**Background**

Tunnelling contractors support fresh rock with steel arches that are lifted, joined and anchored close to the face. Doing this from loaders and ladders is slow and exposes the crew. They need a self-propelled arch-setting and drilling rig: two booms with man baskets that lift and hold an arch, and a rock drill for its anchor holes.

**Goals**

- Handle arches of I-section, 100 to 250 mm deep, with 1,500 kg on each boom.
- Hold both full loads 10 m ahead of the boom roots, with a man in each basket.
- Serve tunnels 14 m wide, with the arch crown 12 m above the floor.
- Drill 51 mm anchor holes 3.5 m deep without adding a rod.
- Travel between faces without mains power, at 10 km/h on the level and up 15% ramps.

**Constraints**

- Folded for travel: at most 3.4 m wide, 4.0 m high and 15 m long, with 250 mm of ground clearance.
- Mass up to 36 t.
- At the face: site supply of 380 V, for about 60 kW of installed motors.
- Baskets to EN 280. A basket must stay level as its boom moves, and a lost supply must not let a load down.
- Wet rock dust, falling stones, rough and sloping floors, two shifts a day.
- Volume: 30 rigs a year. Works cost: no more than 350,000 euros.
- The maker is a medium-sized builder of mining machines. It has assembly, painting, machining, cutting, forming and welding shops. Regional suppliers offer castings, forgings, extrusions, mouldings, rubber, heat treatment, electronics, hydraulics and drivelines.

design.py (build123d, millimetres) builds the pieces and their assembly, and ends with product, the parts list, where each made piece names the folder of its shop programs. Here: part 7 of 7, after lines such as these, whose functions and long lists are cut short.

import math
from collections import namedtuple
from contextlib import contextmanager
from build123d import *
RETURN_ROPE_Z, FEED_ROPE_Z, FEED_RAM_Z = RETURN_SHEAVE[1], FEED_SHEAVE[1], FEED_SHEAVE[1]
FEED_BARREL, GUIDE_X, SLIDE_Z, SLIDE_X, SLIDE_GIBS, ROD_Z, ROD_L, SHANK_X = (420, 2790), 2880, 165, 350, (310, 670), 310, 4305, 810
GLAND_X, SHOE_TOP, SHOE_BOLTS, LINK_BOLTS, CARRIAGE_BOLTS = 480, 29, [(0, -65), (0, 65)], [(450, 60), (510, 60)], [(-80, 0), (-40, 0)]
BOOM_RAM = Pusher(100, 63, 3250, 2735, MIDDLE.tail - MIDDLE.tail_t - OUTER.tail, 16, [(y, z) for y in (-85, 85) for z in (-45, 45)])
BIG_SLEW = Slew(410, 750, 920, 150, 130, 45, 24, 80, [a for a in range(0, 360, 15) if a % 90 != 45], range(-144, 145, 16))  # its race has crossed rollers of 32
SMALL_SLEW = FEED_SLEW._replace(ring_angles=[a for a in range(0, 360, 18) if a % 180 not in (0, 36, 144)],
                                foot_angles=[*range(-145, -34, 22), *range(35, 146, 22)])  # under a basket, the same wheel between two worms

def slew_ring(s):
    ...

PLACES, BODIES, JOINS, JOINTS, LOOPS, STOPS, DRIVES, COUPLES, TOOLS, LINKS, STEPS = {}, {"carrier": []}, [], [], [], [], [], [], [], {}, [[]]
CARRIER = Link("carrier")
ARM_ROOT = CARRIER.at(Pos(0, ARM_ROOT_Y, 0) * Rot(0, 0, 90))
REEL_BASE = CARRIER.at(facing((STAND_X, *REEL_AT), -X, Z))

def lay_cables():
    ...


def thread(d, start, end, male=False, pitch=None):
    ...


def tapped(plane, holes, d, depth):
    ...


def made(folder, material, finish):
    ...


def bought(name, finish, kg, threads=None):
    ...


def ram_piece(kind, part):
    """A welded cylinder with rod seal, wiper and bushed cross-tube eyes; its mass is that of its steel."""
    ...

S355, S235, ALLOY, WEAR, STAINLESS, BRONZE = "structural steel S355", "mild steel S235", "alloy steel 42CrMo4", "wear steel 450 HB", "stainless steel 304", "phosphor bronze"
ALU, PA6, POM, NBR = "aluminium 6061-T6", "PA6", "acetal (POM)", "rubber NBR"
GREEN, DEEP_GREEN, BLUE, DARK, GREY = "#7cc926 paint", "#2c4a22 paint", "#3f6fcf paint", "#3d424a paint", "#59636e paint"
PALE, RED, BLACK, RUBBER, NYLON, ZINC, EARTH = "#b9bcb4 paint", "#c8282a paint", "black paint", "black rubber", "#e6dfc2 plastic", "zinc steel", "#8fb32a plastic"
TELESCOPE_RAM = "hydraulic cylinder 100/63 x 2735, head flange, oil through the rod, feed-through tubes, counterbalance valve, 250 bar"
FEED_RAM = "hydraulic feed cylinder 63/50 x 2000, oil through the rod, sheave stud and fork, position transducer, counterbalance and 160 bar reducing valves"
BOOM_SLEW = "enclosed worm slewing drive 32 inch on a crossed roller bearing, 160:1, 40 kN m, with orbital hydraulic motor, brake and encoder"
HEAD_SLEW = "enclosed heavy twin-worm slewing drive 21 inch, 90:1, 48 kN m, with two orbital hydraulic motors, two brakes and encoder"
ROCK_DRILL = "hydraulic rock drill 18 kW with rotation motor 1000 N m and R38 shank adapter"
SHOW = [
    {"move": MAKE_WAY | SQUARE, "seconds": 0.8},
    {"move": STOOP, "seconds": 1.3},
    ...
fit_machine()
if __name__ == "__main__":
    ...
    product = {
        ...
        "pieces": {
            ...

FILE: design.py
            "Pin 40x212": made("pin_40x212", ALLOY, "steel"),
            "Tilt cylinder barrel": ram_piece("Tilt", "barrel"),
            "Tilt cylinder rod": ram_piece("Tilt", "rod"),
            "Swing cylinder barrel": ram_piece("Swing", "barrel"),
            "Swing cylinder rod": ram_piece("Swing", "rod"),
            "Side cylinder barrel": ram_piece("Side", "barrel"),
            "Side cylinder rod": ram_piece("Side", "rod"),
            "Cradle side": made("cradle_side", S355, GREEN),
            "Cradle shoe": made("cradle_shoe", S355, GREEN),
            "Drum arm": made("drum_arm", S355, GREEN),
            "Hose drum hub": made("hose_drum_hub", S355, GREEN),
            "Hose drum disc": made("hose_drum_disc", S235, GREEN),
            "Hose drum core": made("hose_drum_core", S235, GREEN),
            "Feed beam": made("feed_beam", ALU, "aluminium"),
            "Feed rod": bought(FEED_RAM, "chrome", 36, [thread(24, (0, 0, FEED_RAM_Z), (50, 0, FEED_RAM_Z))]),
            "Feed barrel": bought(FEED_RAM, BLACK, 42, tapped(Plane.XZ.offset(40), LINK_BOLTS, 8, 14) + tapped(Plane((GUIDE_X, 0, SLIDE_Z)), CARRIAGE_BOLTS, 16, 35)),
            "Gland shoe": made("gland_shoe", POM, NYLON),
            "Rope sheave": bought("rope sheave 190 for 12 mm rope, with sealed double-row full-complement roller bearing 30 x 55 x 34, static rating 67 kN", ZINC, 4.2),
            "Pin 30x65": made("pin_30x65", ALLOY, "steel"),
            "Drum carriage": made("drum_carriage", S355, PALE),
            "Drum link": made("drum_link", S355, PALE),
            "Drum post": made("drum_post", S355, PALE),
            "Gib": made("gib", POM, NYLON),
            "Gib keeper": made("gib_keeper", S235, PALE),
            "Bolt M10x50": {"bought": "ISO4017 M10x50"},
            "Bolt M10x65": {"bought": "ISO4017 M10x65"},
            "Hose bracket": made("hose_bracket", S235, PALE),
            "Guide carriage": made("guide_carriage", S355, PALE),
            "Middle guide": made("middle_guide", S355, GREEN),
            "Drill slide": made("drill_slide", S355, PALE),
            "Rope anchor": made("rope_anchor", S355, PALE),
            "Rock drill": bought(ROCK_DRILL, PALE, 165),
            "Shank adapter": bought(ROCK_DRILL, "blackened steel", 5, [thread(38, (SHANK_X, 0, 0), (SHANK_X + 60, 0, 0), True, 12.7)]),
            "Bolt M12x40": {"bought": "ISO4017 M12x40"},
            "Beam tail plate": made("beam_tail_plate", S355, PALE),
            "Front guide": made("front_guide", S355, GREEN),
            "Guide nose": made("guide_nose", S355, GREEN),
            "Stinger": made("stinger", S355, GREEN),
            "Rope adjuster": bought("rope adjuster M20 with swivel and lock nut, for 12 mm rope", ZINC, 0.3, [thread(20, (0, 0, 0), (0, 0, -30), True)]),
            "Drill rod": bought("drifter rod R38 female, R32 male, 4305 long", "steel", 32, [thread(38, (0, 0, 0), (65, 0, 0), False, 12.7), thread(32, (ROD_L - 60, 0, 0), (ROD_L, 0, 0), True, 12.7)]),
            "Drill bit": bought("button bit 51, R32", "steel", 1, [thread(32, (0, 0, 0), (65, 0, 0), False, 12.7)]),
            "Centraliser half": made("centraliser_half", WEAR, "steel"),
            "Crowd plate": made("crowd_plate", S355, GREEN),
            "Bolt M12x35": {"bought": "ISO4017 M12x35"},
            "Crowd cylinder barrel": ram_piece("Crowd", "barrel"),
            "Crowd cylinder rod": ram_piece("Crowd", "rod"),
            "Basket valve": bought("proportional valve bank, 7 sections with emergency levers, CAN, 24 V 3 A", GREEN, 24),
            "Boom slew housing": bought(BOOM_SLEW, DARK, 155),
            "Boom slew ring": bought(BOOM_SLEW, DARK, 145, tapped(Plane.XY.offset(BIG_SLEW.height), slew_ring(BIG_SLEW), BIG_SLEW.bolt, 38)),
            "Bolt M24x80": {"bought": "ISO4017 M24x80"},
            "Turret base": made("turret_base", S355, GREEN),
            "Turret web": made("turret_web", S355, GREEN),
            "Turret cheek": made("turret_cheek", S355, GREEN),
            "Inner boom half": made("inner_boom_half", S355, GREEN),
            "Inner tail plate": made("inner_tail_plate", S355, GREEN),
            "Barrel guide": made("barrel_guide", POM, NYLON),
            "Barrel guide keeper": made("barrel_guide_keeper", S235, DARK),
            "Tip plate": made("tip_plate", S355, GREEN),
            "Wire anchor": made("wire_anchor", S355, GREEN),
            "Tip cheek": made("tip_cheek", S355, GREEN),
            "Tip web": made("tip_web", S355, GREEN),
            "Tube bracket": made("tube_bracket", S355, GREEN),
            "Hose tube": made("hose_tube", S235, PALE),
            "Telescope rod": bought(TELESCOPE_RAM, "chrome", 80, [thread(24, (-BOOM_RAM.tail, 0, 0), (50 - BOOM_RAM.tail, 0, 0))]),
            "Telescope barrel": bought(TELESCOPE_RAM, DARK, 95),
            "Middle boom half": made("middle_boom_half", S355, GREEN),
            "Middle tail plate": made("middle_tail_plate", S355, GREEN),
            "Middle collar": made("middle_collar", S355, GREEN),
            "Collar rib": made("collar_rib", S355, GREEN),
            "Middle tube rest": made("middle_tube_rest", S355, GREEN),
            "Middle retainer": made("middle_retainer", S355, GREEN),
            "Middle wiper": made("middle_wiper", NBR, RUBBER),
            "Middle wiper keeper": made("middle_wiper_keeper", S235, GREEN),
            "Outer boom half": made("outer_boom_half", S355, GREEN),
            "Outer tail plate": made("outer_tail_plate", S355, GREEN),
            "Root doubler": made("root_doubler", S355, GREEN),
            "Outer collar": made("outer_collar", S355, GREEN),
            "Pitch saddle": made("pitch_saddle", S355, GREEN),
            "Pitch lug": made("pitch_lug", S355, GREEN),
            "Saddle rib": made("saddle_rib", S355, GREEN),
            "Tray bracket": made("tray_bracket", S355, GREEN),
            "Hose tray": made("hose_tray", S235, DEEP_GREEN),
            "Outer retainer": made("outer_retainer", S355, GREEN),
            "Outer wiper": made("outer_wiper", NBR, RUBBER),
            "Outer wiper keeper": made("outer_wiper_keeper", S235, GREEN),
            "Boom sensor": bought("draw-wire length and angle sensor, 6 m, CANopen, 24 V", BLACK, 3),
            "Root cover": made("root_cover", S235, GREEN),
            "Pitch cylinder barrel": ram_piece("Pitch", "barrel"),
            "Pitch cylinder rod": ram_piece("Pitch", "rod"),
            "Pin 80x232": made("pin_80x232", ALLOY, "steel"),
            "Wide boss": made("wide_boss", S355, GREEN),
            "Drop arm side": made("drop_arm_side", S355, GREEN),
            "Drop arm back": made("drop_arm_back", S355, GREEN),
            "Drop arm front": made("drop_arm_front", S355, GREEN),
            "Slew seat": made("slew_seat", S355, GREEN),
            "Head cylinder barrel": ram_piece("Head", "barrel"),
            "Head cylinder rod": ram_piece("Head", "rod"),
            "Levelling cylinder rod": ram_piece("Levelling", "rod"),
            "Small slew housing": bought(HEAD_SLEW, GREEN, 125),
            "Small slew ring": bought(HEAD_SLEW, DARK, 70, tapped(Plane.XY.offset(SMALL_SLEW.height), slew_ring(SMALL_SLEW), SMALL_SLEW.bolt, 38)),
            "Slew table": made("slew_table", S355, GREEN),
            "Platform cheek": made("platform_cheek", S355, GREEN),
            "Basket floor": made("basket_floor", S355, GREEN),
            "Floor cover": made("floor_cover", S235, GREEN),
            "Floor grommet": {**bought("open rubber grommet for a 14 mm hole in 8 mm plate", RUBBER, 0.002), "material": NBR},
            "Ladder stirrup": made("ladder_stirrup", S235, GREEN),
            "Ladder rung": made("ladder_rung", S235, GREEN),
            "Harness eye": made("harness_eye", S355, GREEN),
            "Basket skirt": made("basket_skirt", S235, GREEN),
            "Entry skirt": made("entry_skirt", S235, GREEN),
            "Valve guard": made("valve_guard", S235, GREEN),
            "Basket rail": made("basket_rail", S235, GREEN),
            "Knee rail": made("knee_rail", S235, GREEN),
            "Basket post": made("basket_post", S235, GREEN),
            "Drop bar": made("drop_bar", S235, GREEN),
            "Console plate": made("console_plate", S235, GREEN),
            "Basket console": bought("basket console with three hold-to-run joysticks, CAN, 24 V", "black plastic", 2),
            "Seat side": made("seat_side", S355, GREEN),
            "Seat face": made("seat_face", S355, GREEN),
            "Seat fork": made("seat_fork", S355, GREEN),
        },
        "bodies": BODIES,
        "joins": JOINS,
        "joints": JOINTS,
        "loops": LOOPS,
        "stops": STOPS,  # every other slide ends where its piston meets cap or gland, inside the bought cylinder
        "couples": COUPLES,
        "drives": DRIVES,
        "tools": TOOLS,
        # 380 V, 115 A: trailing cable 3 x 35 + 16, slip ring, 160 A breaker in the starter. Its fused contactors feed the 55 kW pump
        # motor (103 A in star-delta: two cables 4 x 25, six live cores of 60 A), the compressor and the water pump (4 x 2.5 each), and the
        # charger. Neither pump motor nor diesel starts until the suction valve's switch says open. The earth core goes on to each
        # motor, and to the earth bar, which bonds frame and cabinet cover.
        # 24 V, 60 A: 40 A charger or the alternator, and two 12 V batteries in series behind the isolator's fuses. The distributor
        # fuses engine, beacon, stop board (5 A), lamps (20 A), cooler fan (8 A) and the controller, whose cables carry 24 V and CAN to
        # the seven valve banks (24 A in all), display, gear lever, seat switch, engine and transmission.
        # 250 bar, 155 l/min at most, 55 kW: each driven axis of booms, drill arm, legs and reel has a proportional section, whose oil
        # also lifts its brake, and a transducer or encoder. These, the inclinometers and the baskets' consoles join the CAN at their valve bank.
        # From them the controller keeps the links apart. The pressures in the leg cylinders tell it that the feet bear, and those in
        # the pitch and lift cylinders the loads. It frees the booms only on set legs, and stops any move that would use more than two
        # thirds of the restoring moment at the legs' measured spread: both grippers take their 1500 kg to 11.5 m ahead of the turrets.
        # Stop: the board puts the buttons of both baskets, nose, cab and radio remote in series, in two channels, on the safety relay.
        # That drops the main contactor, the three dump valves, the diesel's run input, the transmission's neutral valve and the valve
        # that holds the spring brakes off, until the reset button is pressed with the contactor open.
        "cables": lay_cables(),
        "order": STEPS[0],
        "show": SHOW,
        "spec": {"grams": 28500000, "volts": 380, "watts": 60000},
    }
